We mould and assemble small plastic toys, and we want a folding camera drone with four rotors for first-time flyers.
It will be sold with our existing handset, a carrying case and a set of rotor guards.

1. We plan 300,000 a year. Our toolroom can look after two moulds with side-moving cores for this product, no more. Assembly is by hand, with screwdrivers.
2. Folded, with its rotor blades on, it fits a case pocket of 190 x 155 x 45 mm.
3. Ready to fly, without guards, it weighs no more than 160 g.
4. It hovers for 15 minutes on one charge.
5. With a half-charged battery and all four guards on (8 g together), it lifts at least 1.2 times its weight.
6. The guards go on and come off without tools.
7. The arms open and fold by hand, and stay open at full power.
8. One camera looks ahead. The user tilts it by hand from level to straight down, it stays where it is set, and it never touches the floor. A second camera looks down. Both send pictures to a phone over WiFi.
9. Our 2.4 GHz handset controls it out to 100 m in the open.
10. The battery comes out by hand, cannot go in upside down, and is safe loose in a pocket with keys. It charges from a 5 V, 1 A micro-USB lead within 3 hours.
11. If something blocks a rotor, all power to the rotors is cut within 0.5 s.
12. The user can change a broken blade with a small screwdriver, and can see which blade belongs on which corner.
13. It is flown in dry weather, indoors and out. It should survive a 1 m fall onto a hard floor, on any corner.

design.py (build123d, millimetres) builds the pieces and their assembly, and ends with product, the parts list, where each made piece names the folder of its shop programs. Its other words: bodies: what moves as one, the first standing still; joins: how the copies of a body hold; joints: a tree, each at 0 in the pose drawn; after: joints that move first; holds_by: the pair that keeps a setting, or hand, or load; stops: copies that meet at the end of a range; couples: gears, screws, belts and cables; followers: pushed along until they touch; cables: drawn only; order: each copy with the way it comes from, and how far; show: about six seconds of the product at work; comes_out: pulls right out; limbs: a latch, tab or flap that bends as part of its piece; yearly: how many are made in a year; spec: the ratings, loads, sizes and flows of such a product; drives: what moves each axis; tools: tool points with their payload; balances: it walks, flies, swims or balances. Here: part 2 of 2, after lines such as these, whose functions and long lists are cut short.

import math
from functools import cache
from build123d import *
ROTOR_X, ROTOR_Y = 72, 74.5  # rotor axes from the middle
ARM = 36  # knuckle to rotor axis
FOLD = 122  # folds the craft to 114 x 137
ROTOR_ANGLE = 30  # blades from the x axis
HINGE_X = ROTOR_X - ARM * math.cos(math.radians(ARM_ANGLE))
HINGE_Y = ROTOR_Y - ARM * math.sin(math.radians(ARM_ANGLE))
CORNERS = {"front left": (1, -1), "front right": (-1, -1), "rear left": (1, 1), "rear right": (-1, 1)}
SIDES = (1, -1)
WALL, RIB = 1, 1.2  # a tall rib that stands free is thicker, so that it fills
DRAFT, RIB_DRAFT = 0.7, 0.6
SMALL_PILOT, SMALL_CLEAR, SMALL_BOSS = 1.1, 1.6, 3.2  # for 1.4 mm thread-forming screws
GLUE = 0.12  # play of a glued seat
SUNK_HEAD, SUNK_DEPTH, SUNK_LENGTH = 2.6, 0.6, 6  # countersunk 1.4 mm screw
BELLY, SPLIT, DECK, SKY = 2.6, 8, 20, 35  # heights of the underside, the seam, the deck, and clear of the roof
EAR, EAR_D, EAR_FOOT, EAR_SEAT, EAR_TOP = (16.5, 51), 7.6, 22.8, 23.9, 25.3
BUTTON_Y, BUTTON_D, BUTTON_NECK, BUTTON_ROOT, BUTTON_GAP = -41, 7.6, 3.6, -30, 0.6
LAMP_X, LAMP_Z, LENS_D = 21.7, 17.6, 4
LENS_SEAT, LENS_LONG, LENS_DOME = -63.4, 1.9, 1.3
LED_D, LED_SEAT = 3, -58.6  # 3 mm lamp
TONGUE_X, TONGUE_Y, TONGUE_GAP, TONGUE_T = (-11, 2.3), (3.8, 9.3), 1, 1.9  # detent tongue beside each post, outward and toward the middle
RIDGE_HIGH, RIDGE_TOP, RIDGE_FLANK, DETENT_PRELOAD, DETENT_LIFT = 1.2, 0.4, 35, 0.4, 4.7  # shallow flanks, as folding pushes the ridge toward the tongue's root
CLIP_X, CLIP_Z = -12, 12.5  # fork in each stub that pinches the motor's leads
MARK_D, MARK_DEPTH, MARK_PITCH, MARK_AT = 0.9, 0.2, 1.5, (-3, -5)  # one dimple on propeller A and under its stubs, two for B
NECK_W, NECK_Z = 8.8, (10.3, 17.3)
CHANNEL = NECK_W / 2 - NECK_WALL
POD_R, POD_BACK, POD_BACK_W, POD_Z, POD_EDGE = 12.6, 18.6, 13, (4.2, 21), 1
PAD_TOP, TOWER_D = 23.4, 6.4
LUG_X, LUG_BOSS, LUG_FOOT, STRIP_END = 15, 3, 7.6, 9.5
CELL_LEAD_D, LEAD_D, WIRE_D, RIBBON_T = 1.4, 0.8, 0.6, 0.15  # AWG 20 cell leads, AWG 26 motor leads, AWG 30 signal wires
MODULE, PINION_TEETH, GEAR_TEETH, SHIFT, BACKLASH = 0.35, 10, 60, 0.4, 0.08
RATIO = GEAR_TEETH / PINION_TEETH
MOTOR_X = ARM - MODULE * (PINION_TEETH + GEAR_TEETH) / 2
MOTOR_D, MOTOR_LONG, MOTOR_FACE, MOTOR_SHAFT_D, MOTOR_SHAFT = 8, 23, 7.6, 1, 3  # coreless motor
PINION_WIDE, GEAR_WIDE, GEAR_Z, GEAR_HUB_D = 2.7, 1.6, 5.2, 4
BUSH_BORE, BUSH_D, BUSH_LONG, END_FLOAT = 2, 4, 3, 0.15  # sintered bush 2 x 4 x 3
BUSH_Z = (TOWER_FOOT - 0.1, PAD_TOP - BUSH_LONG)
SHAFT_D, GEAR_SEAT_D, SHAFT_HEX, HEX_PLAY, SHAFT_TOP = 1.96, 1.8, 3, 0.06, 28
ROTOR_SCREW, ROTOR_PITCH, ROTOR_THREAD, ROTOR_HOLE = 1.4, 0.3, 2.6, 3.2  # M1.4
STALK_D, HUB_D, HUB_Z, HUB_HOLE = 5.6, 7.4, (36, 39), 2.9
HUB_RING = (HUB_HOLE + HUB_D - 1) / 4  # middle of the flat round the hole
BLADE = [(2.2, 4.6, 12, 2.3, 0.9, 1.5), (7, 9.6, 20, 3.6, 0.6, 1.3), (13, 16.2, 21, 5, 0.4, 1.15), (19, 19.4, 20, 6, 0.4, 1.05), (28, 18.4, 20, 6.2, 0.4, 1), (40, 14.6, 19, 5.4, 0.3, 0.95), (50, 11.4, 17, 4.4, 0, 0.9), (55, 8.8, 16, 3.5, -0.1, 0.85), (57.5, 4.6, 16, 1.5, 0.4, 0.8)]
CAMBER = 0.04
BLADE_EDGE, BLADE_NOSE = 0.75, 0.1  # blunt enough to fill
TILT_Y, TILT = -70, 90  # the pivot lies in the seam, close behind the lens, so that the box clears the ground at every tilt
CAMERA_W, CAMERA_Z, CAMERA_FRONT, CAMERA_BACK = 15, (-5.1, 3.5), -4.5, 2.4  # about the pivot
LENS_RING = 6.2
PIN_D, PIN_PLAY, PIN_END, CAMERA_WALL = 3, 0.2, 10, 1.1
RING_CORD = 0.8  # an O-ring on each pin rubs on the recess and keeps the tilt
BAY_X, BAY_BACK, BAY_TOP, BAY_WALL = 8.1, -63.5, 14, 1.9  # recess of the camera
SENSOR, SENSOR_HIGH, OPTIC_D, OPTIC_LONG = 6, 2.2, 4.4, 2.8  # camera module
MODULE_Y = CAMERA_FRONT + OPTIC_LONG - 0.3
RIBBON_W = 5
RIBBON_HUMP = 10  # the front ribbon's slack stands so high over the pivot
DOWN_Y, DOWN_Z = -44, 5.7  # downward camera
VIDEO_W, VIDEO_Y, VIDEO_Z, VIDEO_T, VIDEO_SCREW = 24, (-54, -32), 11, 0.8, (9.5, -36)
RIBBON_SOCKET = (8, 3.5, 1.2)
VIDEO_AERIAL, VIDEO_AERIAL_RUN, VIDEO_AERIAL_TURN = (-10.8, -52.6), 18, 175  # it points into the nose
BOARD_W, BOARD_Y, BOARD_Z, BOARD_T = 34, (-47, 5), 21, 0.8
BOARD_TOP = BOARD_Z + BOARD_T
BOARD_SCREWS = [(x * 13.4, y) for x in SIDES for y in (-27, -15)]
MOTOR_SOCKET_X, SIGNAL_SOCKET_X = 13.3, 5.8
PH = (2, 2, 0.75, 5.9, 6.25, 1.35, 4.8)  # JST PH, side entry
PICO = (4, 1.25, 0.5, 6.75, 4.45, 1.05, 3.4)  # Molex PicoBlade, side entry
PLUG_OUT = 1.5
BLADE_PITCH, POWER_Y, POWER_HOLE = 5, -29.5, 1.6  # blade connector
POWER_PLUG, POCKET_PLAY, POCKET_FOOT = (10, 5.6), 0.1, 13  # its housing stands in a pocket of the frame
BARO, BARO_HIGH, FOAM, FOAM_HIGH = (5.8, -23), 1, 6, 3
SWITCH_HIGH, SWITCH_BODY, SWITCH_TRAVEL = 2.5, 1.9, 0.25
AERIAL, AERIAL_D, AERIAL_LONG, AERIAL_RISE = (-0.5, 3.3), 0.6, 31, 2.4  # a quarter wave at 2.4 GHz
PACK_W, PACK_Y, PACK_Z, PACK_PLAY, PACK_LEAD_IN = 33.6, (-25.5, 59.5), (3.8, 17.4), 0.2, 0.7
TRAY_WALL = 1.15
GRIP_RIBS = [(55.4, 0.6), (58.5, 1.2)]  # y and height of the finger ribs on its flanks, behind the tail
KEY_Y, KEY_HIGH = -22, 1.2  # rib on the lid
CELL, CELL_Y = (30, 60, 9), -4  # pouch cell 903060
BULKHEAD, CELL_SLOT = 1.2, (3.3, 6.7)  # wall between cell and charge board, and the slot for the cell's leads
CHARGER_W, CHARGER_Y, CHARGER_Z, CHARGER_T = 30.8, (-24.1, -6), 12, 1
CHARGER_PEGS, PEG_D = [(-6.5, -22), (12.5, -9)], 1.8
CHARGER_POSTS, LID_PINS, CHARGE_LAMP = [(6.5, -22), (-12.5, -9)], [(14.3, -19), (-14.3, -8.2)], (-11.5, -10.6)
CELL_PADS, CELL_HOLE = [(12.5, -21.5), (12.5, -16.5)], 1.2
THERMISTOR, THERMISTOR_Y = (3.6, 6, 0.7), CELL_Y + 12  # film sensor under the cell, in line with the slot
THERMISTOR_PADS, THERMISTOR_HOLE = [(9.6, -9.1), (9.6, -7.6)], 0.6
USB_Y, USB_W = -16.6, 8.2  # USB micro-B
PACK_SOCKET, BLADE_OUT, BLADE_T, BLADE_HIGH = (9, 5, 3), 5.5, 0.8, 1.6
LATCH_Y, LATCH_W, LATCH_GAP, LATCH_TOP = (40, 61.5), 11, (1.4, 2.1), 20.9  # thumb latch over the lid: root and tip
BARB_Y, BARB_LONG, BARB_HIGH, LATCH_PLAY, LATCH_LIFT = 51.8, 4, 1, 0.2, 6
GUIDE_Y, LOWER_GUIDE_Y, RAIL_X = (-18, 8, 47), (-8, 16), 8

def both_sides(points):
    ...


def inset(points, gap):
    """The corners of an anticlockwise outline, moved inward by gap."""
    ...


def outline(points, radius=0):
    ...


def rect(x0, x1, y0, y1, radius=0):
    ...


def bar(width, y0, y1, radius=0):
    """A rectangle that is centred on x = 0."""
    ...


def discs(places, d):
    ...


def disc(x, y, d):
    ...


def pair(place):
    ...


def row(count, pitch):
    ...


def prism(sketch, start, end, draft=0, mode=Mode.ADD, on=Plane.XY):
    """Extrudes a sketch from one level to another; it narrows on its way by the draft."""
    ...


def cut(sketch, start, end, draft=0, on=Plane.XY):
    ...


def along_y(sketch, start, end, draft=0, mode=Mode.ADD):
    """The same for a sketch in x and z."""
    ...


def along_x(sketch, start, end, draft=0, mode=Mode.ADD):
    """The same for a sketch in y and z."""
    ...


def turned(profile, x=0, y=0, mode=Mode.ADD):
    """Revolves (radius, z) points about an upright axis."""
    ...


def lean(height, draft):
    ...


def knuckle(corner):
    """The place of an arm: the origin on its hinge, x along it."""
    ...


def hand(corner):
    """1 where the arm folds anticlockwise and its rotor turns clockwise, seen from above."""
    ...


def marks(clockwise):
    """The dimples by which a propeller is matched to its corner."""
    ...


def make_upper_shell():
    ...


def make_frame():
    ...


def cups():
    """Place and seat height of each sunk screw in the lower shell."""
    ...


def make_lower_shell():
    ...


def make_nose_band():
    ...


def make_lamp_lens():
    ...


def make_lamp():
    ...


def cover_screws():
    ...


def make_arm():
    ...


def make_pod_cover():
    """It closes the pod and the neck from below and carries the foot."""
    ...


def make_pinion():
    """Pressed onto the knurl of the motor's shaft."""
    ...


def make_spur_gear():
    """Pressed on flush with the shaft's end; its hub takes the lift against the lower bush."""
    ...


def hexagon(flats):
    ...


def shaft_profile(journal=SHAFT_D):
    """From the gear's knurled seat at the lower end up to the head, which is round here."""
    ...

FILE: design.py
def make_rotor_shaft():
    """It drops in from above. Its hexagon head rests on the upper bush, drives the propeller and takes the propeller's screw."""
    top = SHAFT_TOP - GEAR_Z
    with BuildPart() as shaft:
        turned(shaft_profile())
        prism(hexagon(SHAFT_HEX), 0, top, mode=Mode.INTERSECT)
        cut(disc(0, 0, ROTOR_SCREW), top, top - ROTOR_THREAD)
        cut(disc(0, 0, ROTOR_SCREW - ROTOR_PITCH), top, top - ROTOR_HOLE)
    return shaft.part


def make_bush():
    with BuildPart() as bush:
        prism(disc(0, 0, BUSH_D), 0, BUSH_LONG)
        chamfer(bush.edges().filter_by(GeomType.CIRCLE), 0.2)
        Hole(BUSH_BORE / 2)
    return bush.part


def make_motor():
    """Can, magnet and brush cap; the leads leave through a notch in the cap."""
    with BuildPart() as motor:
        prism(disc(0, 0, MOTOR_D), 0, MOTOR_LONG)
        chamfer(motor.edges().sort_by(Axis.Z)[-1], 0.75)
        fillet(motor.edges().sort_by(Axis.Z)[0], 0.4)
        cut(rect(-MOTOR_D, -1.9, -1, 1), MOTOR_LONG, MOTOR_LONG - 2.6)
        cut(disc(0, 0, MOTOR_SHAFT_D + 0.04), 0, MOTOR_LONG - 3)
    return motor.part


def make_motor_ccw():
    """The same can, with its brushes set for the other sense."""
    return make_motor()


def make_armature():
    """The knurl at its end is drawn plain."""
    with BuildPart() as armature:
        prism(disc(0, 0, MOTOR_SHAFT_D), -MOTOR_SHAFT, MOTOR_LONG - 3.05)
        chamfer(armature.edges().sort_by(Axis.Z)[0], 0.1)
    return armature.part


def make_armature_ccw():
    return make_armature()


def blade_line(blade_row, share, lift=0):
    """A point (y, z) over the cambered middle line, from the leading edge (share 0) to the trailing edge (1)."""
    _, chord, pitch, ahead, under, _ = blade_row
    angle = math.radians(pitch)
    return (share * chord * math.cos(angle) - ahead, HUB_Z[1] - under - share * chord * math.sin(angle) + 4 * CAMBER * chord * share * (1 - share) + lift)


def propeller(clockwise):
    with BuildPart() as blades:
        for blade_row in BLADE:
            with BuildSketch(Plane.YZ.offset(blade_row[0])):
                with BuildLine():
                    for up in SIDES:
                        ThreePointArc(blade_line(blade_row, 0, up * BLADE_EDGE / 2), blade_line(blade_row, 0.5, up * blade_row[5] / 2), blade_line(blade_row, 1, up * BLADE_EDGE / 2))
                    for share, outward in ((0, -1), (1, 1)):
                        nose = blade_line(blade_row, share + outward * BLADE_NOSE / blade_row[1])
                        ThreePointArc(blade_line(blade_row, share, BLADE_EDGE / 2), nose, blade_line(blade_row, share, -BLADE_EDGE / 2))
                make_face()
        loft()
        if not clockwise:
            mirror(about=Plane.XZ, mode=Mode.REPLACE)
    foot = PAD_TOP + END_FLOAT + 0.2
    with BuildPart() as rotor:
        turned([(0, foot), (STALK_D / 2 - 0.2, foot), (STALK_D / 2, HUB_Z[0] - 0.6), (HUB_D / 2, HUB_Z[0]), (HUB_D / 2, HUB_Z[1] - 0.5), (HUB_D / 2 - 0.5, HUB_Z[1]), (0, HUB_Z[1])])
        with PolarLocations(0, 2):
            add(blades.part)
        # it slides onto the shaft's hexagon, and the screw clamps the floor of its seat
        cut(hexagon(SHAFT_HEX + HEX_PLAY), foot, SHAFT_TOP)
        turned([(0, foot), (SHAFT_HEX / 2 + 0.4, foot), (SHAFT_HEX / 2 - 0.1, foot + 0.5), (0, foot + 0.5)], mode=Mode.SUBTRACT)
        cut(disc(0, 0, ROTOR_SCREW + 0.1), SHAFT_TOP, HUB_Z[1])
        cut(disc(0, 0, HUB_HOLE - 0.1), SHAFT_TOP + WALL, HUB_Z[1], -RIB_DRAFT)
        cut(Pos(0, -HUB_RING) * marks(clockwise), HUB_Z[1], HUB_Z[1] - MARK_DEPTH)
    return rotor.part


def make_propeller_a():
    return propeller(clockwise=True)


def make_propeller_b():
    return propeller(clockwise=False)


# ======== Cameras

LENS_Z = sum(CAMERA_Z) / 2


def make_camera_box():
    """Built about its pivot."""
    with BuildPart() as box:
        along_y(bar(CAMERA_W, *CAMERA_Z, 1.5), 0, CAMERA_FRONT, 1)
        chamfer(box.edges().group_by(Axis.Y)[0], 0.4)
        along_y(bar(CAMERA_W, *CAMERA_Z, 1.5), 0, CAMERA_BACK)
        along_y(disc(0, LENS_Z, LENS_RING), CAMERA_FRONT, CAMERA_FRONT - 0.5, 30)
        along_x(disc(0, 0, PIN_D), -PIN_END, PIN_END)
        chamfer(box.edges().filter_by(lambda e: abs(abs(e.center().X) - PIN_END) < 0.01), 0.3)
        along_y(camera_inside(), CAMERA_BACK, CAMERA_BACK - WALL - 0.5, mode=Mode.SUBTRACT)
        along_y(camera_inside(), CAMERA_BACK - WALL - 0.5, CAMERA_FRONT + CAMERA_WALL, RIB_DRAFT, Mode.SUBTRACT)
        along_y(disc(0, LENS_Z, OPTIC_D + GLUE), CAMERA_FRONT - 1, CAMERA_FRONT + CAMERA_WALL, mode=Mode.SUBTRACT)
        for side in SIDES:  # shoulders for the module and for the back
            along_y(rect(side * (OPTIC_D / 2 + 0.2), side * (CAMERA_W / 2 - 0.5), LENS_Z - WALL / 2, LENS_Z + WALL / 2), MODULE_Y, CAMERA_FRONT + 0.5)
            along_y(rect(side * (CAMERA_W / 2 - CAMERA_WALL - 1), side * (CAMERA_W / 2 - 0.5), LENS_Z - WALL / 2, LENS_Z + WALL / 2), CAMERA_BACK - WALL, CAMERA_FRONT + 0.5, -RIB_DRAFT)
    return box.part


def camera_inside(grow=0):
    wall = CAMERA_WALL - grow
    return bar(CAMERA_W - 2 * wall, CAMERA_Z[0] + wall, CAMERA_Z[1] - wall, 0.5)


def make_camera_back():
    """Its pin holds the module forward, and the ribbon leaves by its notch."""
    with BuildPart() as back:
        along_y(camera_inside(-GLUE / 2), CAMERA_BACK, CAMERA_BACK - WALL)
        chamfer(back.edges().group_by(Axis.Y)[0], 0.2)
        along_y(bar(RIBBON_W + 0.6, CAMERA_Z[1] - CAMERA_WALL - 1, CAMERA_Z[1]), CAMERA_BACK, CAMERA_BACK - WALL, mode=Mode.SUBTRACT)
        along_y(disc(0, LENS_Z - 0.6, 2), CAMERA_BACK - WALL, MODULE_Y + SENSOR_HIGH, 1)
    return back.part


def make_friction_ring():
    with BuildPart() as ring:
        Torus((PIN_D + RING_CORD) / 2, RING_CORD / 2)
    return ring.part


def make_camera_module():
    """It looks along -z from the face of its sensor holder."""
    with BuildPart() as module:
        prism(bar(SENSOR, -SENSOR / 2, SENSOR / 2, 0.4), 0, SENSOR_HIGH)
        turned([(0, 0), (OPTIC_D / 2, 0), (OPTIC_D / 2, 0.2 - OPTIC_LONG), (OPTIC_D / 2 - 0.2, -OPTIC_LONG), (1.6, -OPTIC_LONG), (1, 0.5 - OPTIC_LONG), (0, 0.2 - OPTIC_LONG)])
    return module.part


def make_video_board():
    """WiFi module with its shield and two ribbon sockets, both on top and open toward an edge."""
    (front, back), (wide, deep, high) = VIDEO_Y, RIBBON_SOCKET
    with BuildPart() as board:
        prism(bar(VIDEO_W, front, back, 1), 0, VIDEO_T)
        cut(discs(pair(VIDEO_SCREW), SMALL_CLEAR), 0, VIDEO_T)
        cut(disc(*VIDEO_AERIAL, AERIAL_D + 0.2), 0, VIDEO_T)
        prism(bar(13, front + 9, back - 3, 0.5), VIDEO_T, VIDEO_T + 1.8)
        prism(bar(wide, front + 0.5, front + 0.5 + deep), VIDEO_T, VIDEO_T + high)
        prism(rect(VIDEO_W / 2 - 0.5 - deep, VIDEO_W / 2 - 0.5, DOWN_Y - wide / 2, DOWN_Y + wide / 2), VIDEO_T, VIDEO_T + high)
    return board.part


# ======== Flight board


def sockets():
    """Kind and place of each socket on the flight board; a socket opens toward its -y."""
    front, back = BOARD_Y
    places = {corner: (PH, Location((sx * MOTOR_SOCKET_X, front + PH[4] if sy < 0 else back - PH[4], BOARD_TOP), (0, 0, 180 * (sy > 0)))) for corner, (sx, sy) in CORNERS.items()}
    return places | {name: (PICO, Location((side * SIGNAL_SOCKET_X, front + PICO[4], BOARD_TOP))) for name, side in (("lamps", 1), ("video", -1))}


def make_flight_board():
    with BuildPart() as board:
        prism(bar(BOARD_W, *BOARD_Y, 1), 0, BOARD_T)
        cut(discs(BOARD_SCREWS, SMALL_CLEAR), 0, BOARD_T)
        cut(discs(pair((BLADE_PITCH / 2, POWER_Y)), POWER_HOLE), 0, BOARD_T)
        cut(disc(*AERIAL, AERIAL_D + 0.2), 0, BOARD_T)
        for (pins, pitch, hole, *_), place in sockets().values():
            cut(discs([tuple((place * Pos(x, 0)).position)[:2] for x in row(pins, pitch)], hole), 0, BOARD_T)
    return board.part


def socket(kind):
    pins, pitch, hole, width, before, behind, high = kind
    with BuildPart() as housing:
        prism(bar(width, -before, behind), 0, high)
        along_y(bar(width - 1, 0.5, high - 0.5), -before, -1, mode=Mode.SUBTRACT)
        cut(bar(1.4, -before, -before + 3), high - 0.5, high)  # keyway
        prism(discs([(x, 0) for x in row(pins, pitch)], hole - 0.1), 0, -BOARD_T - 0.8)
    return housing.part


def plug(kind):
    pins, pitch, _, width, before, _, high = kind
    with BuildPart() as housing:
        along_y(bar(width - 0.98, 0.49, high - 0.49), -before - PLUG_OUT, -1)
        along_y(bar(width, 0.3, high - 0.3), -before - PLUG_OUT, -before - 0.6)
        prism(bar(1.2, -before - 0.6, -before + 2.8), high - 0.5, high - 0.1)  # key
    return housing.part


def make_motor_socket():
    return socket(PH)


def make_motor_plug():
    return plug(PH)


def make_signal_socket():
    return socket(PICO)


def make_signal_plug():
    return plug(PICO)


BLADE_Z = CHARGER_Z + CHARGER_T + PACK_SOCKET[2] / 2


def make_battery_plug():
    """It hangs under the flight board, and its two blades point at the pack."""
    level, face = BLADE_Z - BOARD_Z, POWER_PLUG[1] / 2
    with BuildPart() as housing:
        prism(bar(POWER_PLUG[0], -face, face), 0, level - 2)
        for x in row(2, BLADE_PITCH):
            prism(Pos(x, 0) * outline(both_sides([(BLADE_T / 2, face), (BLADE_T / 2, face + BLADE_OUT - 1.5), (0.15, face + BLADE_OUT)])), level - BLADE_HIGH / 2, level + BLADE_HIGH / 2)
        prism(discs(pair((BLADE_PITCH / 2, 0)), POWER_HOLE - 0.2), 0, BOARD_T + 0.8)
    return housing.part


def make_switch():
    with BuildPart() as switch:
        prism(bar(3.2, -2.1, 2.1, 0.3), 0, SWITCH_BODY)
        cut(disc(0, 0, 2.3), SWITCH_BODY, SWITCH_HIGH - 1 - SWITCH_TRAVEL)
    return switch.part


def make_switch_key():
    with BuildPart() as key:
        prism(disc(0, 0, 2.2), SWITCH_HIGH - 1, SWITCH_HIGH)
    return key.part


def make_barometer():
    with BuildPart() as sensor:
        prism(bar(2.5, -1, 1), 0, BARO_HIGH)
    return sensor.part


def make_barometer_pad():
    """Open-cell foam, stuck to the board by its rim, keeps the rotors' draught off the barometer and leaves its vent free."""
    with BuildPart() as pad:
        prism(bar(FOAM, -FOAM / 2, FOAM / 2, 1), 0, FOAM_HIGH)
    return pad.part


def wire(*corners):
    """An aerial that is bent in the plane of y and z; its tail stands in the board."""
    with BuildPart() as aerial:
        with BuildLine(Plane.YZ):
            FilletPolyline((0, -0.7), (0, AERIAL_RISE), *corners, radius=1.5)
        with BuildSketch(Plane.XY.offset(-0.7)):
            Circle(AERIAL_D / 2)
        sweep()
    return aerial.part


def make_aerial():
    return wire((AERIAL_LONG - AERIAL_RISE, AERIAL_RISE))


def make_video_aerial():
    """It leaves the board's front edge and stands up in the hollow nose, clear of boards and cell."""
    return wire((VIDEO_AERIAL_RUN, AERIAL_RISE), (VIDEO_AERIAL_RUN, AERIAL_LONG - VIDEO_AERIAL_RUN - 3))


# ======== Battery pack

LID_Z, TRAY_FLOOR = PACK_Z[1] - WALL, PACK_Z[0] + WALL
CELL_Z = LID_Z - CELL[2] - 0.8
SLOT_X = sum(CELL_SLOT) / 2
PACK_PLAN = both_sides([(PACK_W / 2 - 1.5, PACK_Y[0]), (PACK_W / 2, PACK_Y[0] + 3), (PACK_W / 2, PACK_Y[1])])


@cache
def battery_tray_room():
    with BuildPart() as room:
        prism(outline(inset(PACK_PLAN, TRAY_WALL), 0.5), LID_Z, TRAY_FLOOR, DRAFT)
        prism(bar(PACK_SOCKET[0] + 0.4, PACK_Y[0] - 1, PACK_Y[0] + 2), CHARGER_Z + CHARGER_T - 0.1, LID_Z, -1)
        prism(rect(-PACK_W / 2 - 1, -PACK_W / 2 + 2, USB_Y - USB_W / 2, USB_Y + USB_W / 2), CHARGER_Z + CHARGER_T - 0.3, LID_Z, -1)
    return room.part


def make_battery_tray():
    """A closed case; the cell has a room of its own behind the bulkhead."""
    bottom, floor, (nose, tail) = PACK_Z[0], TRAY_FLOOR, PACK_Y
    inner, face = PACK_W / 2 - 0.6, CELL_Y - 0.3
    with BuildPart() as tray:
        prism(outline(PACK_PLAN, 1.2), LID_Z, bottom, DRAFT)
        for y, high in GRIP_RIBS:
            prism(bar(PACK_W + 2 * high, y - 0.65, y + 0.65, 0.4), LID_Z, bottom, DRAFT)
        along_x(outline([(nose, bottom), (nose + 1.3, bottom), (nose, bottom + PACK_LEAD_IN + 0.1)]), -PACK_W / 2, PACK_W / 2, mode=Mode.SUBTRACT)
        add(battery_tray_room(), mode=Mode.SUBTRACT)
        # posts of the charge board, each webbed to the nearest wall, and their pegs
        for x, y in CHARGER_PEGS + CHARGER_POSTS:
            web = rect(x - WALL / 2, x + WALL / 2, nose + 0.6, y) if y < USB_Y else rect(x, math.copysign(inner, x), y - WALL / 2, y + WALL / 2)
            prism(web, CHARGER_Z, floor, -RIB_DRAFT)
            prism(disc(x, y, PEG_D + 1.2 if (x, y) in CHARGER_PEGS else 2), CHARGER_Z, floor, -RIB_DRAFT)
        prism(discs(CHARGER_PEGS, PEG_D - 0.2), CHARGER_Z, CHARGER_Z + CHARGER_T + 0.6, 2)
        # in a crash the cell's whole end bears on the bulkhead, which two buttresses back beside the slot
        for start, end in ((-inner, CELL_SLOT[0]), (CELL_SLOT[1], inner)):
            prism(rect(start, end, face - BULKHEAD, face), LID_Z, floor, -RIB_DRAFT)
        for x in (CELL_SLOT[0] - 1.2, -RAIL_X):
            prism(Pos(x, 0) * bar(WALL, face - 4.5, face - 0.5), CHARGER_Z - 0.3, floor, -RIB_DRAFT)
        # ribs on which the cell lies, and its stops at the tail
        for side in SIDES:
            prism(Pos(side * 10, 0) * bar(TRAY_WALL, CELL_Y + 1, CELL_Y + CELL[1] - 1), floor, CELL_Z)
            prism(Pos(side * 7, 0) * bar(TRAY_WALL, CELL_Y + CELL[1] + 0.3, tail - 0.6), LID_Z - 2, floor, -RIB_DRAFT)
    return tray.part


def latch_gap():
    """The room between the lid and its latch, in y and z."""
    (root, tip), (narrow, wide), top = LATCH_Y, LATCH_GAP, PACK_Z[1]
    rise = (wide - narrow) / (PACK_Y[1] - root)
    with BuildSketch() as gap:
        add(outline([(root, top + lean(PACK_Y[1] - root, RIB_DRAFT)), (tip + 1, top - lean(tip + 1 - PACK_Y[1], RIB_DRAFT)), (tip + 1, top + narrow + rise * (tip + 1 - root)), (root, top + narrow)]))
        fillet(gap.vertices().group_by(Axis.X)[0], 0.5)
    return gap.sketch


def make_battery_lid():
    (nose, tail), (root, tip), top, half = PACK_Y, LATCH_Y, PACK_Z[1], LATCH_W / 2
    with BuildPart() as lid:
        prism(outline(PACK_PLAN, 1.2), LID_Z, top, 10)
        along_x(outline([(nose, top), (nose + 0.5, top), (nose, top - 0.3)]), -PACK_W / 2, PACK_W / 2, mode=Mode.SUBTRACT)
        # The thumb latch stands over the closed lid, which is its stop; the thumb draws the pack out by the lip at its tip.
        along_x(outline([(root - 2.8, top), (tail - 0.4, top), (tip, top + LATCH_GAP[1]), (tip, LATCH_TOP + 0.6), (tip - 0.8, LATCH_TOP + 0.6), (tip - 1.2, LATCH_TOP), (BARB_Y, LATCH_TOP), (BARB_Y, LATCH_TOP + BARB_HIGH), (BARB_Y - 0.8, LATCH_TOP + BARB_HIGH), (BARB_Y - BARB_LONG, LATCH_TOP), (root - 1.2, LATCH_TOP)]), -half, half)
        along_x(latch_gap(), -half, half, mode=Mode.SUBTRACT)
        # two ribs brace the latch's root; upside down, their square ends meet the sill of the bay
        for side in SIDES:
            prism(Pos(side * (half - 1), 0) * bar(WALL, KEY_Y, root - 1.5), top, top + KEY_HIGH)
        # lips that locate it and back the bulkhead, and pins that hold the charge board down
        inner, face = PACK_W / 2 - TRAY_WALL - 0.1, CELL_Y - BULKHEAD - 0.4
        for side in SIDES:
            prism(rect(side * (inner - WALL), side * inner, CELL_Y + 2, tail - 4), LID_Z, LID_Z - 0.7)
        prism(bar(20, tail - TRAY_WALL - WALL - 0.1, tail - TRAY_WALL - 0.1), LID_Z, LID_Z - 0.7)
        prism(bar(20, face - WALL, face), LID_Z, LID_Z - 1)
        prism(discs(LID_PINS, 1.6), CHARGER_Z + CHARGER_T, LID_Z, -1)
        cut(disc(*CHARGE_LAMP, 1.5), LID_Z, top)  # the charge lamp shows through
    return lid.part


def make_cell():
    with BuildPart() as cell:
        prism(bar(CELL[0], 0, CELL[1]), 0, CELL[2])
        fillet(cell.edges().filter_by(Axis.Y), 1.5)
    return cell.part


def make_thermistor():
    """It lies on the cell's underside, away from the charger's heat."""
    wide, long, thick = THERMISTOR
    with BuildPart() as sensor:
        prism(bar(wide, 0, long, 0.5), 0, -thick)
    return sensor.part


def make_charge_board():
    with BuildPart() as board:
        prism(outline(charger_plan()), 0, CHARGER_T)
        cut(discs(CHARGER_PEGS, PEG_D), 0, CHARGER_T)
        cut(discs(CELL_PADS, CELL_HOLE), 0, CHARGER_T)
        cut(discs(THERMISTOR_PADS, THERMISTOR_HOLE), 0, CHARGER_T)
        cut(discs(pair((BLADE_PITCH / 2, SOCKET_Y)), POWER_HOLE), 0, CHARGER_T)
    return board.part


def charger_plan():
    return both_sides([(CHARGER_W / 2 - 1, CHARGER_Y[0]), (CHARGER_W / 2, CHARGER_Y[0] + 2), (CHARGER_W / 2, CHARGER_Y[1])])


SOCKET_Y = PACK_Y[0] + PACK_SOCKET[1] - 1.3


def make_battery_socket():
    """The pack's live contacts lie in its slots, where nothing can short them."""
    width, long, high = PACK_SOCKET
    face, slot = PACK_Y[0] - SOCKET_Y, BLADE_HIGH / 2 + 0.4
    with BuildPart() as housing:
        prism(bar(width, face, face + long), 0, high)
        for x in row(2, BLADE_PITCH):
            along_y(Pos(x, high / 2) * bar(BLADE_T + 0.8, -slot, slot), face, face + long - 0.3, mode=Mode.SUBTRACT)
            prism(disc(x + BLADE_T / 2 + 0.78, face + 1.6, 1.6), high / 2 - slot, high / 2 + slot)
        prism(discs(pair((BLADE_PITCH / 2, 0)), POWER_HOLE - 0.2), 0, -CHARGER_T - 0.8)
    return housing.part


# ======== Screws


def screw(d, length, head, high, sunk=False):
    """A cross-head screw; a countersunk one has its origin in the top of its head."""
    if sunk:
        top, crown = 0, [(0, 0), (head / 2, 0), (head / 2, -0.1), (d / 2, -0.1 - (head - d) / 2)]
    else:
        top, crown = high, [(0, high), (0.35 * head, high), (head / 2, 0.55 * high), (head / 2, 0), (d / 2, 0)]
    with BuildPart() as fastener:
        turned([*crown, (d / 2, 0.5 * d - length), (0.25 * d, -length), (0, -length)])
        for angle in (0, 90):
            cut(outline([(-0.3 * head, top), (-0.1 * d, top - 0.45 * d), (0.1 * d, top - 0.45 * d), (0.3 * head, top)]), -0.1 * d, 0.1 * d, on=Plane.XZ.rotated((0, 0, angle)))
    return fastener.part


def make_shell_screw():
    return screw(1.7, 6, 3.2, 1.4)


def make_ear_screw():
    return screw(1.4, 5, 2.7, 1.16)


def make_board_screw():
    return screw(1.4, 4, 2.7, 1.16)


def make_cover_screw():
    return screw(1.4, SUNK_LENGTH, SUNK_HEAD, SUNK_DEPTH, sunk=True)


def make_rotor_screw():
    return screw(ROTOR_SCREW, 3, 2.5, 0.8)


def rotor_place(corner):
    sx, sy = CORNERS[corner]
    return Location((sx * ROTOR_X, sy * ROTOR_Y, 0), (0, 0, -sx * ROTOR_ANGLE))


UPWARD = Rot(180, 0, 0)
FORWARD = Rot(90, 0, 0)
PIVOT = Pos(0, TILT_Y, SPLIT)

if __name__ == "__main__":
    arms = [knuckle(corner) for corner in CORNERS]
    arm, pod_cover, bush = make_arm(), make_pod_cover(), make_bush()
    motor, armature, motor_ccw, armature_ccw = make_motor(), make_armature(), make_motor_ccw(), make_armature_ccw()
    pinion, spur_gear, rotor_shaft = make_pinion(), make_spur_gear(), make_rotor_shaft()
    propeller_a, propeller_b = make_propeller_a(), make_propeller_b()
    lamp, lamp_lens, camera_module, friction_ring = make_lamp(), make_lamp_lens(), make_camera_module(), make_friction_ring()
    motor_socket, motor_plug, signal_socket, signal_plug = make_motor_socket(), make_motor_plug(), make_signal_socket(), make_signal_plug()

    shell_screw, ear_screw, board_screw, cover_screw, rotor_screw = make_shell_screw(), make_ear_screw(), make_board_screw(), make_cover_screw(), make_rotor_screw()
    cover_seats = [(*place, POD_Z[0] - WALL) for place in cover_screws()] + [(LUG_X, 0, NECK_Z[0] - 1.5)]
    assembly = Compound(children=[
        Location() * make_frame(),  # Frame-1
        Location() * make_upper_shell(),  # Upper shell-1
        Location() * make_lower_shell(),  # Lower shell-1
        Location() * make_nose_band(),  # Nose band-1
        *[Pos(side * LAMP_X, LENS_SEAT, LAMP_Z) * FORWARD * lamp_lens for side in SIDES],  # Lamp lens
        *[Pos(side * LAMP_X, LED_SEAT + 1, LAMP_Z) * FORWARD * lamp for side in SIDES],  # Lamp
        *[place * arm for place in arms],  # Arm
        *[place * pod_cover for place in arms],  # Pod cover
        *[place * Pos(ARM, 0, z) * bush for place in arms for z in BUSH_Z],  # Bush
        *[knuckle(corner) * Pos(MOTOR_X, 0, MOTOR_FACE) * motor for corner in CORNERS if hand(corner) > 0],  # Motor
        *[knuckle(corner) * Pos(MOTOR_X, 0, MOTOR_FACE) * armature for corner in CORNERS if hand(corner) > 0],  # Armature
        *[knuckle(corner) * Pos(MOTOR_X, 0, MOTOR_FACE) * motor_ccw for corner in CORNERS if hand(corner) < 0],  # Motor CCW
        *[knuckle(corner) * Pos(MOTOR_X, 0, MOTOR_FACE) * armature_ccw for corner in CORNERS if hand(corner) < 0],  # Armature CCW
        *[place * Pos(MOTOR_X, 0, MOTOR_FACE - MOTOR_SHAFT) * pinion for place in arms],  # Pinion
        *[place * Pos(ARM, 0, GEAR_Z) * Rot(0, 0, 180 / GEAR_TEETH) * spur_gear for place in arms],  # Spur gear
        *[rotor_place(corner) * Pos(0, 0, GEAR_Z) * rotor_shaft for corner in CORNERS],  # Rotor shaft
        *[rotor_place(corner) * propeller_a for corner in CORNERS if hand(corner) > 0],  # Propeller A
        *[rotor_place(corner) * propeller_b for corner in CORNERS if hand(corner) < 0],  # Propeller B
        *[place * Pos(ARM, 0, SHAFT_TOP + WALL) * rotor_screw for place in arms],  # Rotor screw
        *[place * Pos(seat) * UPWARD * cover_screw for place in arms for seat in cover_seats],  # Cover screw
        PIVOT * make_camera_box(),  # Camera box-1
        PIVOT * make_camera_back(),  # Camera back-1
        PIVOT * Pos(0, MODULE_Y, LENS_Z) * Rot(-90, 0, 0) * camera_module,  # Camera module-1
        *[PIVOT * Pos(side * (CAMERA_W / 2 + BAY_X) / 2, 0) * Rot(0, 90, 0) * friction_ring for side in SIDES],  # Friction ring
        Pos(0, DOWN_Y, DOWN_Z) * camera_module,  # Camera module-2
        Pos(0, 0, VIDEO_Z) * make_video_board(),  # Video board-1
        Pos(0, 0, BOARD_Z) * make_flight_board(),  # Flight board-1
        *[place * motor_socket for kind, place in sockets().values() if kind == PH],  # Motor socket
        *[place * motor_plug for kind, place in sockets().values() if kind == PH],  # Motor plug
        *[place * signal_socket for kind, place in sockets().values() if kind == PICO],  # Signal socket
        *[place * signal_plug for kind, place in sockets().values() if kind == PICO],  # Signal plug
        Pos(0, POWER_Y, BOARD_Z) * make_battery_plug(),  # Battery plug-1
        Pos(0, BUTTON_Y, BOARD_TOP) * make_switch(),  # Switch-1
        Pos(0, BUTTON_Y, BOARD_TOP) * make_switch_key(),  # Switch key-1
        Pos(*BARO, BOARD_TOP) * make_barometer(),  # Barometer-1
        Pos(*BARO, BOARD_TOP) * make_barometer_pad(),  # Barometer pad-1
        Pos(*AERIAL, BOARD_TOP) * make_aerial(),  # Aerial-1
        Pos(*VIDEO_AERIAL, VIDEO_Z + VIDEO_T) * Rot(0, 0, VIDEO_AERIAL_TURN) * make_video_aerial(),  # Video aerial-1
        Location() * make_battery_tray(),  # Battery tray-1
        Location() * make_battery_lid(),  # Battery lid-1
        Pos(0, CELL_Y, CELL_Z) * make_cell(),  # Cell-1
        Pos(SLOT_X, THERMISTOR_Y, CELL_Z) * make_thermistor(),  # Thermistor-1
        Pos(0, 0, CHARGER_Z) * make_charge_board(),  # Charge board-1
        Pos(0, SOCKET_Y, CHARGER_Z + CHARGER_T) * make_battery_socket(),  # Battery socket-1
        *[Pos(seat) * UPWARD * shell_screw for seat in cups()],  # Shell screw
        *[Pos(x, y, EAR_SEAT) * ear_screw for x, y in pair(EAR)],  # Ear screw
        *[Pos(seat) * board_screw for seat in [(x, y, BOARD_TOP) for x, y in BOARD_SCREWS] + [(x, y, VIDEO_Z + VIDEO_T) for x, y in pair(VIDEO_SCREW)]],  # Board screw
    ])


# ======== The product

NUMBERED = list(enumerate(CORNERS, 1))
PROPELLERS = {"front left": "Propeller A-1", "rear right": "Propeller A-2", "front right": "Propeller B-1", "rear left": "Propeller B-2"}
MOTORS = {corner: [name + ("" if hand(corner) > 0 else " CCW") + PROPELLERS[corner][-2:] for name in ("Motor", "Armature")] for corner in CORNERS}
UP, DOWN, AHEAD, ASTERN = [0, 0, 1], [0, 0, -1], [0, -1, 0], [0, 1, 0]
# Motor torques in N m: rated at 1.45 A, peak at the 2 A to which the flight board holds each motor.
# The craft hovers at 5,900 rpm on 1.35 A a motor. After the losses in cell, leads and shunts, its rotors lift 1.5 times its weight on a full pack and 1.4 times at 3.7 V.
ROTOR_RPM, MOTOR_RATED, MOTOR_PEAK, MESH = 6900, 0.0008, 0.0011, 0.9
MOTOR_AMPS, CHARGE_AMPS = 2, 1

# Seen from the shaft's end, a clockwise motor drives a propeller A.
MOTOR, MOTOR_CCW = (f"coreless DC motor 8 x 23 mm 3.7 V 2 A 58000 rpm unloaded, with knurled shaft, {sense}" for sense in ("clockwise, red and blue leads", "anticlockwise, white and black leads"))


def copies(name, *numbers):
    return [f"{name}-{n}" for n in numbers]


def at(place, *point):
    return [round(v, 3) for v in (place * Pos(point)).position]


def way(place, *direction):
    return [round(a - b, 3) for a, b in zip(at(place, *direction), at(place, 0, 0, 0))]


def made(name, material="ABS", finish="#1f2022 plastic"):
    return {name: {"folder": name.lower().replace(" ", "_"), "material": material, "finish": finish}}


def bought(name, what, finish, material, grams):
    return {name: {"bought": what, "finish": finish, "material": material, "grams": grams}}


def fastener(name, what, d, pitch, start, length):
    return {name: {"bought": what, "finish": "blackened steel", "material": "steel", "threads": [{"male": True, "d": d, "pitch": pitch, "from": [0, 0, -start], "to": [0, 0, -length]}]}}


def plug_end(name, pin):
    """Where a lead enters its plug, heading into it."""
    (pins, pitch, _, _, before, _, high), place = sockets()[name]
    return ["frame", at(place, row(pins, pitch)[pin], -before - PLUG_OUT, high / 2), way(place, 0, 1, 0)]


def motor_lead(corner, pin):
    """Down the cap's groove, along the neck, round the side of the barrel to which it folds, so that folding slackens it, through the stub's clip and up to the flight board. Pin 0 is plus."""
    (sx, sy), place, out, body = CORNERS[corner], knuckle(corner), hand(corner), f"{corner} arm"
    lane, level = (pin - 0.5) * LEAD_D, pin * (LEAD_D + 0.1)
    groove, top, beside_boss = MOTOR_X - MOTOR_D / 2 - 0.55, MOTOR_FACE + MOTOR_LONG - 0.5, (LUG_BOSS / 2 + CHANNEL) / 2
    on = lambda name, x, y, z, *heading: [name, at(place, x, out * y, z), way(place, heading[0], out * heading[1], heading[2])]
    points = [
        on(body, MOTOR_X - 1.9, lane, top, -1, 0, 0),
        on(body, groove, lane, top - 2.6, 0, 0, -1),
        on(body, groove, lane + 0.6, NECK_Z[1] - 1.2, 0, 0.2, -1),
        on(body, LUG_X + 0.8, beside_boss, NECK_Z[0] + 1.9 + level, -1, 0, -0.3),
        on(body, STRIP_END, beside_boss - 0.2, NECK_Z[0] + 0.55 + level, -1, 0, -0.3),
        on(body, 5.4, 4, SPLIT + 0.7 + level, -0.5, 0.85, -0.05),
        on("frame", -2, 5.6, SPLIT + 1.7 + level, -0.95, -0.25, 0.2),
        on("frame", CLIP_X, lane, CLIP_Z + 1.5, -1, 0, 0.1),
    ]
    end = plug_end(corner, pin)
    x, y, z = end[1]
    if sy < 0:
        points += [["frame", [sx * 22, -41, DECK - 5 + level], [-sx, 0, 0]], ["frame", [x, -48, DECK - 4 + level], [0, -1, 0.1]], ["frame", [x, -52.6, BOARD_Z], UP]]
    else:
        points += [["frame", [sx * (20.6 + level), 39.5, DECK - 4 + level], [-sx * 0.4, -0.7, 0.6]], ["frame", [sx * (17 + level), 29, DECK + 1.5], [-sx * 0.3, -1, 0]], ["frame", [x, y + 6, z - 1], [0, -1, 0.15]]]
    return {"d": LEAD_D, "finish": f"{(('red', 'blue') if out > 0 else ('white', 'black'))[pin]} plastic", "through": [*points, end]}


def lamp_lead(pin):
    """Across the nose and up to the plug; the lead of a lamp's outer leg runs under that of its inner leg."""
    side, leg = (-1, 1)[pin // 2], (1, -1, -1, 1)[pin]
    end = plug_end("lamps", pin)
    x, _, z = end[1]
    lane, level = LED_SEAT + 5.2, LAMP_Z + 0.9 * leg
    start = ["frame", [side * (LAMP_X - leg * 1.25), LED_SEAT + 3, LAMP_Z], ASTERN]
    middle = [["frame", [side * (LAMP_X - leg * 1.25 - 2.6), lane, level], [-side, 0, 0.2 * leg]], ["frame", [x + side * 2.8, lane, level], [-side, 0, 0]], ["frame", [x, lane, z - 2.8], UP], ["frame", [x, lane + 2.8, z], ASTERN]]
    return {"d": WIRE_D, "finish": ("red plastic", "black plastic")[pin % 2], "through": [start, *middle, end]}


def video_lead(pin):
    end = plug_end("video", pin)
    x, _, z = end[1]
    return {"d": WIRE_D, "finish": f"{('red', 'black', 'yellow', 'white')[pin]} plastic", "through": [["frame", [x, VIDEO_Y[0] + 6, VIDEO_Z + VIDEO_T], UP], ["frame", [x, -52.4, z - 3], UP], end]}


def cell_lead(pad):
    """Through the bulkhead's slot, under the charge board and up into its hole."""
    x, y = CELL_PADS[pad]
    level, heading, lane = CELL_Z + 1, [0.6, -0.8, 0], SLOT_X + (pad - 0.5) * (CELL_LEAD_D + 0.2)
    rise = CHARGER_Z - level
    return {"d": CELL_LEAD_D, "finish": ("red plastic", "black plastic")[pad], "through": [["pack", [lane, CELL_Y, level], AHEAD], ["pack", [x - rise * heading[0], y - rise * heading[1], level], heading], ["pack", [x, y, CHARGER_Z], UP]]}


def thermistor_lead(pad):
    """Along the cell's underside, through the slot beneath the cell's leads, and up into its hole."""
    x, y = THERMISTOR_PADS[pad]
    level, lane = CELL_Z - THERMISTOR[2] / 2, SLOT_X + (pad - 0.5) * 2 * WIRE_D
    bend = (x - lane) / 2
    points = [([lane, THERMISTOR_Y, level], AHEAD), ([lane, y + bend, level], AHEAD), ([lane + bend, y, level], [1, 0, 0]), ([x, y, level + bend], UP), ([x, y, CHARGER_Z], UP)]
    return {"d": WIRE_D, "finish": "black plastic", "through": [["pack", *point] for point in points]}


def ribbon(*points):
    """A camera's flat cable."""
    return {"d": RIBBON_T, "finish": "#b8741c plastic", "through": list(points)}


def front_ribbon():
    """A hump of slack lets the camera tilt."""
    way_back = [("camera", TILT_Y + MODULE_Y + SENSOR_HIGH, SPLIT + 1.8), ("camera", TILT_Y + CAMERA_BACK + 0.3, SPLIT + 1.8), ("frame", BAY_BACK + 1.5, SPLIT + 3), ("frame", VIDEO_Y[0] - 4, SPLIT + RIBBON_HUMP), ("frame", VIDEO_Y[0] + 0.5, VIDEO_Z + VIDEO_T + RIBBON_SOCKET[2] / 2)]
    return ribbon(*[[body, [0, y, z], ASTERN] for body, y, z in way_back])


def down_ribbon():
    """It loops round the video board's edge, so that it is plugged in from above once the board is screwed down."""
    edge, low, high = VIDEO_W / 2, DOWN_Z + SENSOR_HIGH - 0.3, VIDEO_Z + VIDEO_T + RIBBON_SOCKET[2] / 2
    return ribbon(*[["frame", [x, DOWN_Y, z], heading] for x, z, heading in ((SENSOR / 2, low, [1, 0, 0]), (edge + 4, low - 1, [1, 0, 0]), (edge + 7, (low + high) / 2 - 0.5, UP), (edge + 4, high, [-1, 0, 0]), (edge - 0.5, high, [-1, 0, 0]))])


def arm_steps(n, corner):
    return [
        {"group": f"motor {n}", "steps": [{"put": MOTORS[corner]}, {"put": copies("Pinion", n), "from": DOWN, "travel": 6}]},
        {"group": f"arm {n}", "steps": [
            {"put": copies("Arm", n)},
            {"put": copies("Bush", 2 * n - 1), "from": DOWN, "travel": 15},
            {"put": copies("Bush", 2 * n), "from": UP, "travel": 15},
            {"put": [f"@motor {n}"], "from": DOWN, "travel": 32},
            {"put": copies("Rotor shaft", n), "from": UP, "travel": 30},
            {"put": copies("Spur gear", n), "from": DOWN, "travel": 12},
            {"put": copies("Pod cover", n), "from": DOWN, "travel": 12},
            {"put": copies("Cover screw", 3 * n - 2, 3 * n - 1, 3 * n), "from": DOWN, "travel": 14},
        ]},
        {"put": [f"@arm {n}"], "from": DOWN, "travel": 35},
    ]


def detent(corner):
    """The tongue of the lower shell under one knuckle."""
    (sx, sy), (root, tip), (inner, outer) = CORNERS[corner], TONGUE_X, TONGUE_Y
    xs, ys = sorted(sx * (HINGE_X + x) for x in (root, tip + 0.3)), sorted(sy * (HINGE_Y - y) for y in (inner - 0.3, outer + 0.3))
    return {"name": f"{corner} detent", "of": "Lower shell-1", "box": [[xs[0], ys[0], SPLIT - TONGUE_T - 0.5], [xs[1], ys[1], SPLIT + RIDGE_HIGH + 0.2]], "at": [sx * (HINGE_X + root), sum(ys) / 2, SPLIT - TONGUE_T / 2], "axis": [0, sx, 0], "range": [0, DETENT_LIFT]}


def rotors(turn, stow=0):
    """All four rotors turned so far; stow lays the blades of each side parallel, so that the arms can fold."""
    return {f"{corner} rotor": turn - sy * stow for corner, (_, sy) in CORNERS.items()}


def folds(angle):
    return {f"{corner} fold": angle for corner in CORNERS}


product = {
    "name": "Folding camera quadcopter",
    "yearly": 300000,
    "balances": True,
    "pieces": {
        **made("Frame"), **made("Upper shell", finish="#2a2b2d plastic"), **made("Lower shell"),
        **made("Nose band", finish="#d8dadc paint"), **made("Lamp lens", "PC", "clear"),
        **made("Arm"), **made("Pod cover"),
        **made("Pinion", "PA6", "#e0a838 plastic"), **made("Spur gear", "acetal (POM)", "white plastic"),
        "Rotor shaft": {"folder": "rotor_shaft", "material": "cold-heading steel C10C", "finish": "nickel", "threads": [{"male": False, "d": ROTOR_SCREW, "pitch": ROTOR_PITCH, "from": [0, 0, SHAFT_TOP - GEAR_Z], "to": [0, 0, SHAFT_TOP - GEAR_Z - ROTOR_THREAD]}]},
        **made("Propeller A", "PP"), **made("Propeller B", "PP"),
        **made("Camera box"), **made("Camera back"), **made("Battery tray"), **made("Battery lid"),
        **made("Flight board", "FR4", "green plastic"), **made("Charge board", "FR4", "green plastic"),
        **made("Barometer pad", "foam", "dark grey foam"),
        **bought("Motor", MOTOR, "nickel", "steel", 5.2),
        **bought("Armature", MOTOR, "steel", "steel", 0.14),
        **bought("Motor CCW", MOTOR_CCW, "nickel", "steel", 5.2),
        **bought("Armature CCW", MOTOR_CCW, "steel", "steel", 0.14),
        **bought("Bush", "oil-filled sintered bronze bush 2 x 4 x 3", "bronze", "sintered bronze", 0.19),
        **bought("Lamp", "white LED 3 mm 3 V 20 mA", "clear", "epoxy", 0.1),
        **bought("Camera module", "camera module 6 x 6 mm 2.8 V 0.1 W with ribbon", "black plastic", "PC", 0.3),
        "Friction ring": {"bought": f"ORING {PIN_D}x{RING_CORD}", "finish": "black rubber", "material": "rubber"},
        **bought("Video board", "WiFi video module for two cameras 3.7 V 0.8 W", "#1c4f9c plastic", "FR4", 2.2),
        **bought("Motor socket", "JST PH 2-way side-entry socket 2 A", "white plastic", "PA6", 0.15),
        **bought("Motor plug", "JST PH 2-way plug 2 A", "white plastic", "PA6", 0.1),
        **bought("Signal socket", "Molex PicoBlade 4-way side-entry socket 1 A", "ivory plastic", "PA6", 0.1),
        **bought("Signal plug", "Molex PicoBlade 4-way plug 1 A", "ivory plastic", "PA6", 0.07),
        **bought("Battery socket", "2-pole blade connector socket 10 A", "black plastic", "PA6", 0.4),
        **bought("Battery plug", "2-pole blade connector plug 10 A", "black plastic", "PA6", 0.7),
        **bought("Switch", "tactile switch 4.2 x 3.2 x 2.5 mm 2.6 N 12 V 50 mA", "steel", "PA6", 0.05),
        **bought("Switch key", "tactile switch 4.2 x 3.2 x 2.5 mm 2.6 N 12 V 50 mA", "black plastic", "PA6", 0.01),
        **bought("Barometer", "BMP280 pressure sensor 3 V", "steel", "steel", 0.01),
        **bought("Aerial", "2.4 GHz wire aerial 31 mm", "copper", "copper", 0.08),
        **bought("Video aerial", "2.4 GHz wire aerial, quarter wave", "copper", "copper", 0.08),
        **bought("Cell", "lithium polymer cell 903060 3.7 V 1800 mAh 20C", "aluminium", "aluminium", 32),
        **bought("Thermistor", "film NTC thermistor 10k B3950 on AWG 30 leads", "#b8741c plastic", "PET", 0.05),
        **fastener("Shell screw", "thread-forming pan head screw 1.7 x 6", 1.7, -0.64, 0, 6),
        **fastener("Ear screw", "thread-forming pan head screw 1.4 x 5", 1.4, -0.5, 0, 5),
        **fastener("Board screw", "thread-forming pan head screw 1.4 x 4", 1.4, -0.5, 0, 4),
        **fastener("Cover screw", "thread-forming countersunk screw 1.4 x 6", 1.4, -0.5, 0.7, SUNK_LENGTH),
        **fastener("Rotor screw", "pan head screw M1.4 x 3 with nylon locking patch", ROTOR_SCREW, ROTOR_PITCH, 0, 3),
    },
    "bodies": {
        "frame": ["Frame-1"],
        **{f"{corner} arm": [f"Arm-{n}", f"Pod cover-{n}", MOTORS[corner][0], *copies("Bush", 2 * n - 1, 2 * n), *copies("Cover screw", 3 * n - 2, 3 * n - 1, 3 * n)] for n, corner in NUMBERED},
        **{f"{corner} propeller": [f"Rotor shaft-{n}", f"Spur gear-{n}", f"Rotor screw-{n}", PROPELLERS[corner]] for n, corner in NUMBERED},
        **{f"{corner} armature": [MOTORS[corner][1], f"Pinion-{n}"] for n, corner in NUMBERED},
        "camera": ["Camera box-1", "Camera back-1", "Camera module-1", *copies("Friction ring", 1, 2)],
        "switch key": ["Switch key-1"],
        "pack": ["Battery tray-1", "Battery lid-1", "Cell-1", "Thermistor-1", "Charge board-1", "Battery socket-1"],
    },
    "joins": [
        *[[a, b, "press"] for n, corner in NUMBERED for a, b in ((MOTORS[corner][0], f"Arm-{n}"), (f"Pinion-{n}", MOTORS[corner][1]), (f"Spur gear-{n}", f"Rotor shaft-{n}"))],
        *[[bush_copy, f"Arm-{n}", "press"] for n, _ in NUMBERED for bush_copy in copies("Bush", 2 * n - 1, 2 * n)],
        *[[copy, "Nose band-1", "glue"] for copy in copies("Lamp lens", 1, 2) + copies("Lamp", 1, 2)],
        # the plugs are kept by their friction locks and come out by hand
        *[[f"Motor plug-{n}", f"Motor socket-{n}", "press"] for n, _ in NUMBERED],
        *[[f"Signal plug-{n}", f"Signal socket-{n}", "press"] for n in (1, 2)],
        *[[copy, "Flight board-1", "solder"] for copy in copies("Motor socket", 1, 2, 3, 4) + copies("Signal socket", 1, 2) + ["Battery plug-1", "Switch-1", "Barometer-1", "Aerial-1"]],
        ["Video aerial-1", "Video board-1", "solder"],
        ["Barometer pad-1", "Flight board-1", "glue"],
        ["Camera back-1", "Camera box-1", "glue"],
        ["Camera module-1", "Camera box-1", "glue"],
        ["Camera module-2", "Lower shell-1", "glue"],
        ["Battery socket-1", "Charge board-1", "solder"],
        ["Cell-1", "Battery tray-1", "glue"],  # a strip of double-sided tape on each rib
        ["Thermistor-1", "Cell-1", "glue"],  # under a strip of polyimide tape
        ["Battery lid-1", "Battery tray-1", "weld"],  # by ultrasound; the ridge that melts is drawn flat
    ],
    "joints": [
        *[{"name": f"{corner} fold", "type": "hinge", "on": "frame", "moves": f"{corner} arm", "at": at(knuckle(corner), 0, 0, NECK_Z[0]), "axis": [0, 0, hand(corner)], "range": [0, FOLD], "holds_by": [f"Arm-{n}", "Lower shell-1"]} for n, corner in NUMBERED],
        *[{"name": f"{corner} rotor", "type": "hinge", "on": f"{corner} arm", "moves": f"{corner} propeller", "at": at(knuckle(corner), ARM, 0, PAD_TOP), "axis": [0, 0, -hand(corner)]} for corner in CORNERS],
        *[{"name": f"{corner} motor", "type": "hinge", "on": f"{corner} arm", "moves": f"{corner} armature", "at": at(knuckle(corner), MOTOR_X, 0, MOTOR_FACE), "axis": [0, 0, -hand(corner)]} for corner in CORNERS],
        {"name": "camera tilt", "type": "hinge", "on": "frame", "moves": "camera", "at": [0, TILT_Y, SPLIT], "axis": [1, 0, 0], "range": [0, TILT], "holds_by": ["Friction ring-1", "Frame-1"]},
        {"name": "power switch", "type": "slide", "on": "frame", "moves": "switch key", "at": [0, BUTTON_Y, BOARD_TOP + SWITCH_HIGH], "axis": DOWN, "range": [0, SWITCH_TRAVEL]},
        {"name": "battery", "type": "slide", "on": "frame", "moves": "pack", "at": [0, 0, sum(PACK_Z) / 2], "axis": ASTERN, "range": [0, 88], "comes_out": True, "after": {"battery latch": LATCH_LIFT}},
    ],
    "limbs": [
        {"name": "battery latch", "of": "Battery lid-1", "box": [[-LATCH_W / 2 - 0.3, LATCH_Y[0] + 0.6, PACK_Z[1] + LATCH_GAP[0] - 0.4], [LATCH_W / 2 + 0.3, LATCH_Y[1] + 0.3, LATCH_TOP + BARB_HIGH + 0.3]], "at": [0, LATCH_Y[0] + 0.6, (PACK_Z[1] + LATCH_GAP[0] + LATCH_TOP) / 2], "axis": [-1, 0, 0], "range": [0, LATCH_LIFT]},
        *[detent(corner) for corner in CORNERS],
    ],
    "followers": [{"joint": f"{corner} detent", "between": [f"{corner} detent", f"Arm-{n}"], "toward": -1} for n, corner in NUMBERED],
    "stops": [
        *[{"joint": f"{corner} fold", "at": angle, "between": [f"Arm-{n}", "Frame-1"]} for n, corner in NUMBERED for angle in (0, FOLD)],
        {"joint": "camera tilt", "at": 0, "between": ["Camera box-1", "Frame-1"]},
        {"joint": "camera tilt", "at": TILT, "between": ["Camera box-1", "Lower shell-1"]},
        {"joint": "battery", "at": 0, "between": ["Battery tray-1", "Frame-1"]},
    ],
    "couples": [{"follows": f"{corner} motor", "drive": f"{corner} rotor", "ratio": -RATIO, "between": [f"Pinion-{n}", f"Spur gear-{n}"]} for n, corner in NUMBERED],
    "drives": [{"joint": f"{corner} rotor", "by": MOTORS[corner], "rated": round(MOTOR_RATED * RATIO * MESH, 4), "peak": round(MOTOR_PEAK * RATIO * MESH, 4), "speed": 6 * ROTOR_RPM, "brake": False} for corner in CORNERS],
    "tools": [{"on": "Camera box-1", "at": [0, TILT_Y + CAMERA_FRONT, SPLIT + LENS_Z], "payload_kg": 0}, {"on": "Frame-1", "at": [0, 0, NECK_Z[1]], "payload_kg": 0.008}],  # it carries nothing but its four clip-on rotor guards
    # Rails
    #   VBAT  3.7 V, 4 A in a hover and 8 A at full throttle: cell, its two leads, 15 A fuse and protection switch on the charge board, blade connector, flight board.
    #   +3V0  3.0 V, 30 mA: regulator on the flight board, for controller, gyro, barometer and radio.
    #   VCAM  3.7 V, 0.25 A: switched from VBAT by a P-channel MOSFET on a 5 V tolerant open-drain pin, for the video board and, through it, both cameras.
    #   VBUS  5 V, 1 A: micro USB socket of the pack, to its step-down charger and the charge lamp, with a thermistor on the cell, by two wires. A charge at 1 A takes a little over two hours.
    # Loads and inputs
    #   Motors: a 25 V low-side power MOSFET, a flywheel diode and a 20 milliohm shunt each, by two AWG 26 leads to a keyed PH plug with plus on pin 1. No brakes or encoders.
    #   The controller reads each shunt and cuts the duty back to hold 2 A; a blocked rotor, which would draw 7 A, stays at that limit, and after 0.3 s all four stop.
    #   Lamps, 10 mA each: one MOSFET and a resistor each, by four wires to one PicoBlade plug.
    #   Video board: supply and serial line by four wires to the other PicoBlade plug; each camera by its ribbon.
    #   Gyro and barometer on I2C, radio on SPI, all on the flight board.
    #   Stop: the power button, or a lost link, turns off all four MOSFETs, whose pull-downs keep them off; pulling the pack isolates all.
    "cables": [
        *[motor_lead(corner, pin) for corner in CORNERS for pin in (0, 1)],
        *[lamp_lead(pin) for pin in range(4)],
        *[video_lead(pin) for pin in range(4)],
        *[cell_lead(pad) for pad in (0, 1)],
        *[thermistor_lead(pad) for pad in (0, 1)],
        front_ribbon(),
        down_ribbon(),
    ],
    "order": [
        {"put": ["Frame-1"]},
        *[step for n, corner in NUMBERED for step in arm_steps(n, corner)],
        {"group": "camera", "steps": [
            {"put": ["Camera box-1"]},
            {"put": ["Camera module-1"], "from": ASTERN, "travel": 12},
            {"put": ["Camera back-1"], "from": ASTERN, "travel": 8},
            *[{"put": copies("Friction ring", n), "from": [side, 0, 0], "travel": 5} for n, side in enumerate(SIDES, 1)],
        ]},
        {"put": ["@camera"], "from": DOWN, "travel": 12},
        {"group": "belly", "steps": [
            {"put": ["Lower shell-1"]},
            {"put": ["Camera module-2"], "from": UP, "travel": 14},
            {"group": "video", "steps": [{"put": ["Video board-1"]}, {"put": ["Video aerial-1"], "from": UP, "travel": 6}]},
            {"put": ["@video"], "from": UP, "travel": 8},
            {"put": copies("Board screw", 5, 6), "from": UP, "travel": 10},
        ]},
        {"put": ["@belly"], "from": DOWN, "travel": 20},
        {"put": copies("Shell screw", 1, 2, 3, 4, 5, 6), "from": DOWN, "travel": 16},
        {"group": "flight board", "steps": [
            {"put": ["Flight board-1"]},
            {"put": ["Switch-1", "Switch key-1"], "from": UP, "travel": 6},
            {"put": ["Barometer-1", "Aerial-1", *copies("Motor socket", 1, 2, 3, 4), *copies("Signal socket", 1, 2)], "from": UP, "travel": 8},
            {"put": ["Battery plug-1"], "from": DOWN, "travel": 6},
            {"put": ["Barometer pad-1"], "from": UP, "travel": 8},
        ]},
        {"put": ["@flight board"], "from": UP, "travel": 25},
        {"put": copies("Board screw", 1, 2, 3, 4), "from": UP, "travel": 16},
        {"put": copies("Motor plug", 1, 2) + copies("Signal plug", 1, 2), "path": [[0, -6, 0], [0, 0, 15]]},
        {"put": copies("Motor plug", 3, 4), "path": [[0, 6, 0], [0, 0, 15]]},
        {"group": "nose", "steps": [{"put": ["Nose band-1"]}, {"put": copies("Lamp lens", 1, 2), "from": AHEAD, "travel": 12}, {"put": copies("Lamp", 1, 2), "from": ASTERN, "travel": 8}]},
        {"put": ["@nose"], "from": UP, "travel": 22},
        {"put": ["Upper shell-1"], "from": UP, "travel": 25},
        {"put": copies("Ear screw", 1, 2), "from": UP, "travel": 16},
        {"put": copies("Shell screw", 7, 8), "from": DOWN, "travel": 20},
        {"put": list(PROPELLERS.values()), "from": UP, "travel": 15},
        {"put": copies("Rotor screw", 1, 2, 3, 4), "from": UP, "travel": 12},
        {"group": "pack", "steps": [
            {"put": ["Battery tray-1"]},
            {"group": "cell", "steps": [{"put": ["Cell-1"]}, {"put": ["Thermistor-1"], "from": DOWN, "travel": 6}]},
            {"put": ["@cell"], "from": UP, "travel": 14},
            {"group": "charger", "steps": [{"put": ["Charge board-1"]}, {"put": ["Battery socket-1"], "from": UP, "travel": 6}]},
            {"put": ["@charger"], "from": UP, "travel": 10},
            {"put": ["Battery lid-1"], "from": UP, "travel": 8},
        ]},
        {"put": ["@pack"], "from": ASTERN, "travel": 90},
    ],
    "show": [
        {"light": True, "seconds": 0.3},
        {"move": rotors(720), "seconds": 1.5, "steady": True},
        {"move": {**rotors(1440, 20), "camera tilt": 60}, "seconds": 1.5, "steady": True},
        {"move": {**folds(FOLD), **rotors(1440 + FOLD, 20), "camera tilt": 0}, "seconds": 1.5},
        {"move": {**folds(0), **rotors(1440, 20)}, "seconds": 1.5},
    ],
    "spec": {"grams": 142, "volts": 3.7, "watts": 15, "run_hours": 0.25},
}
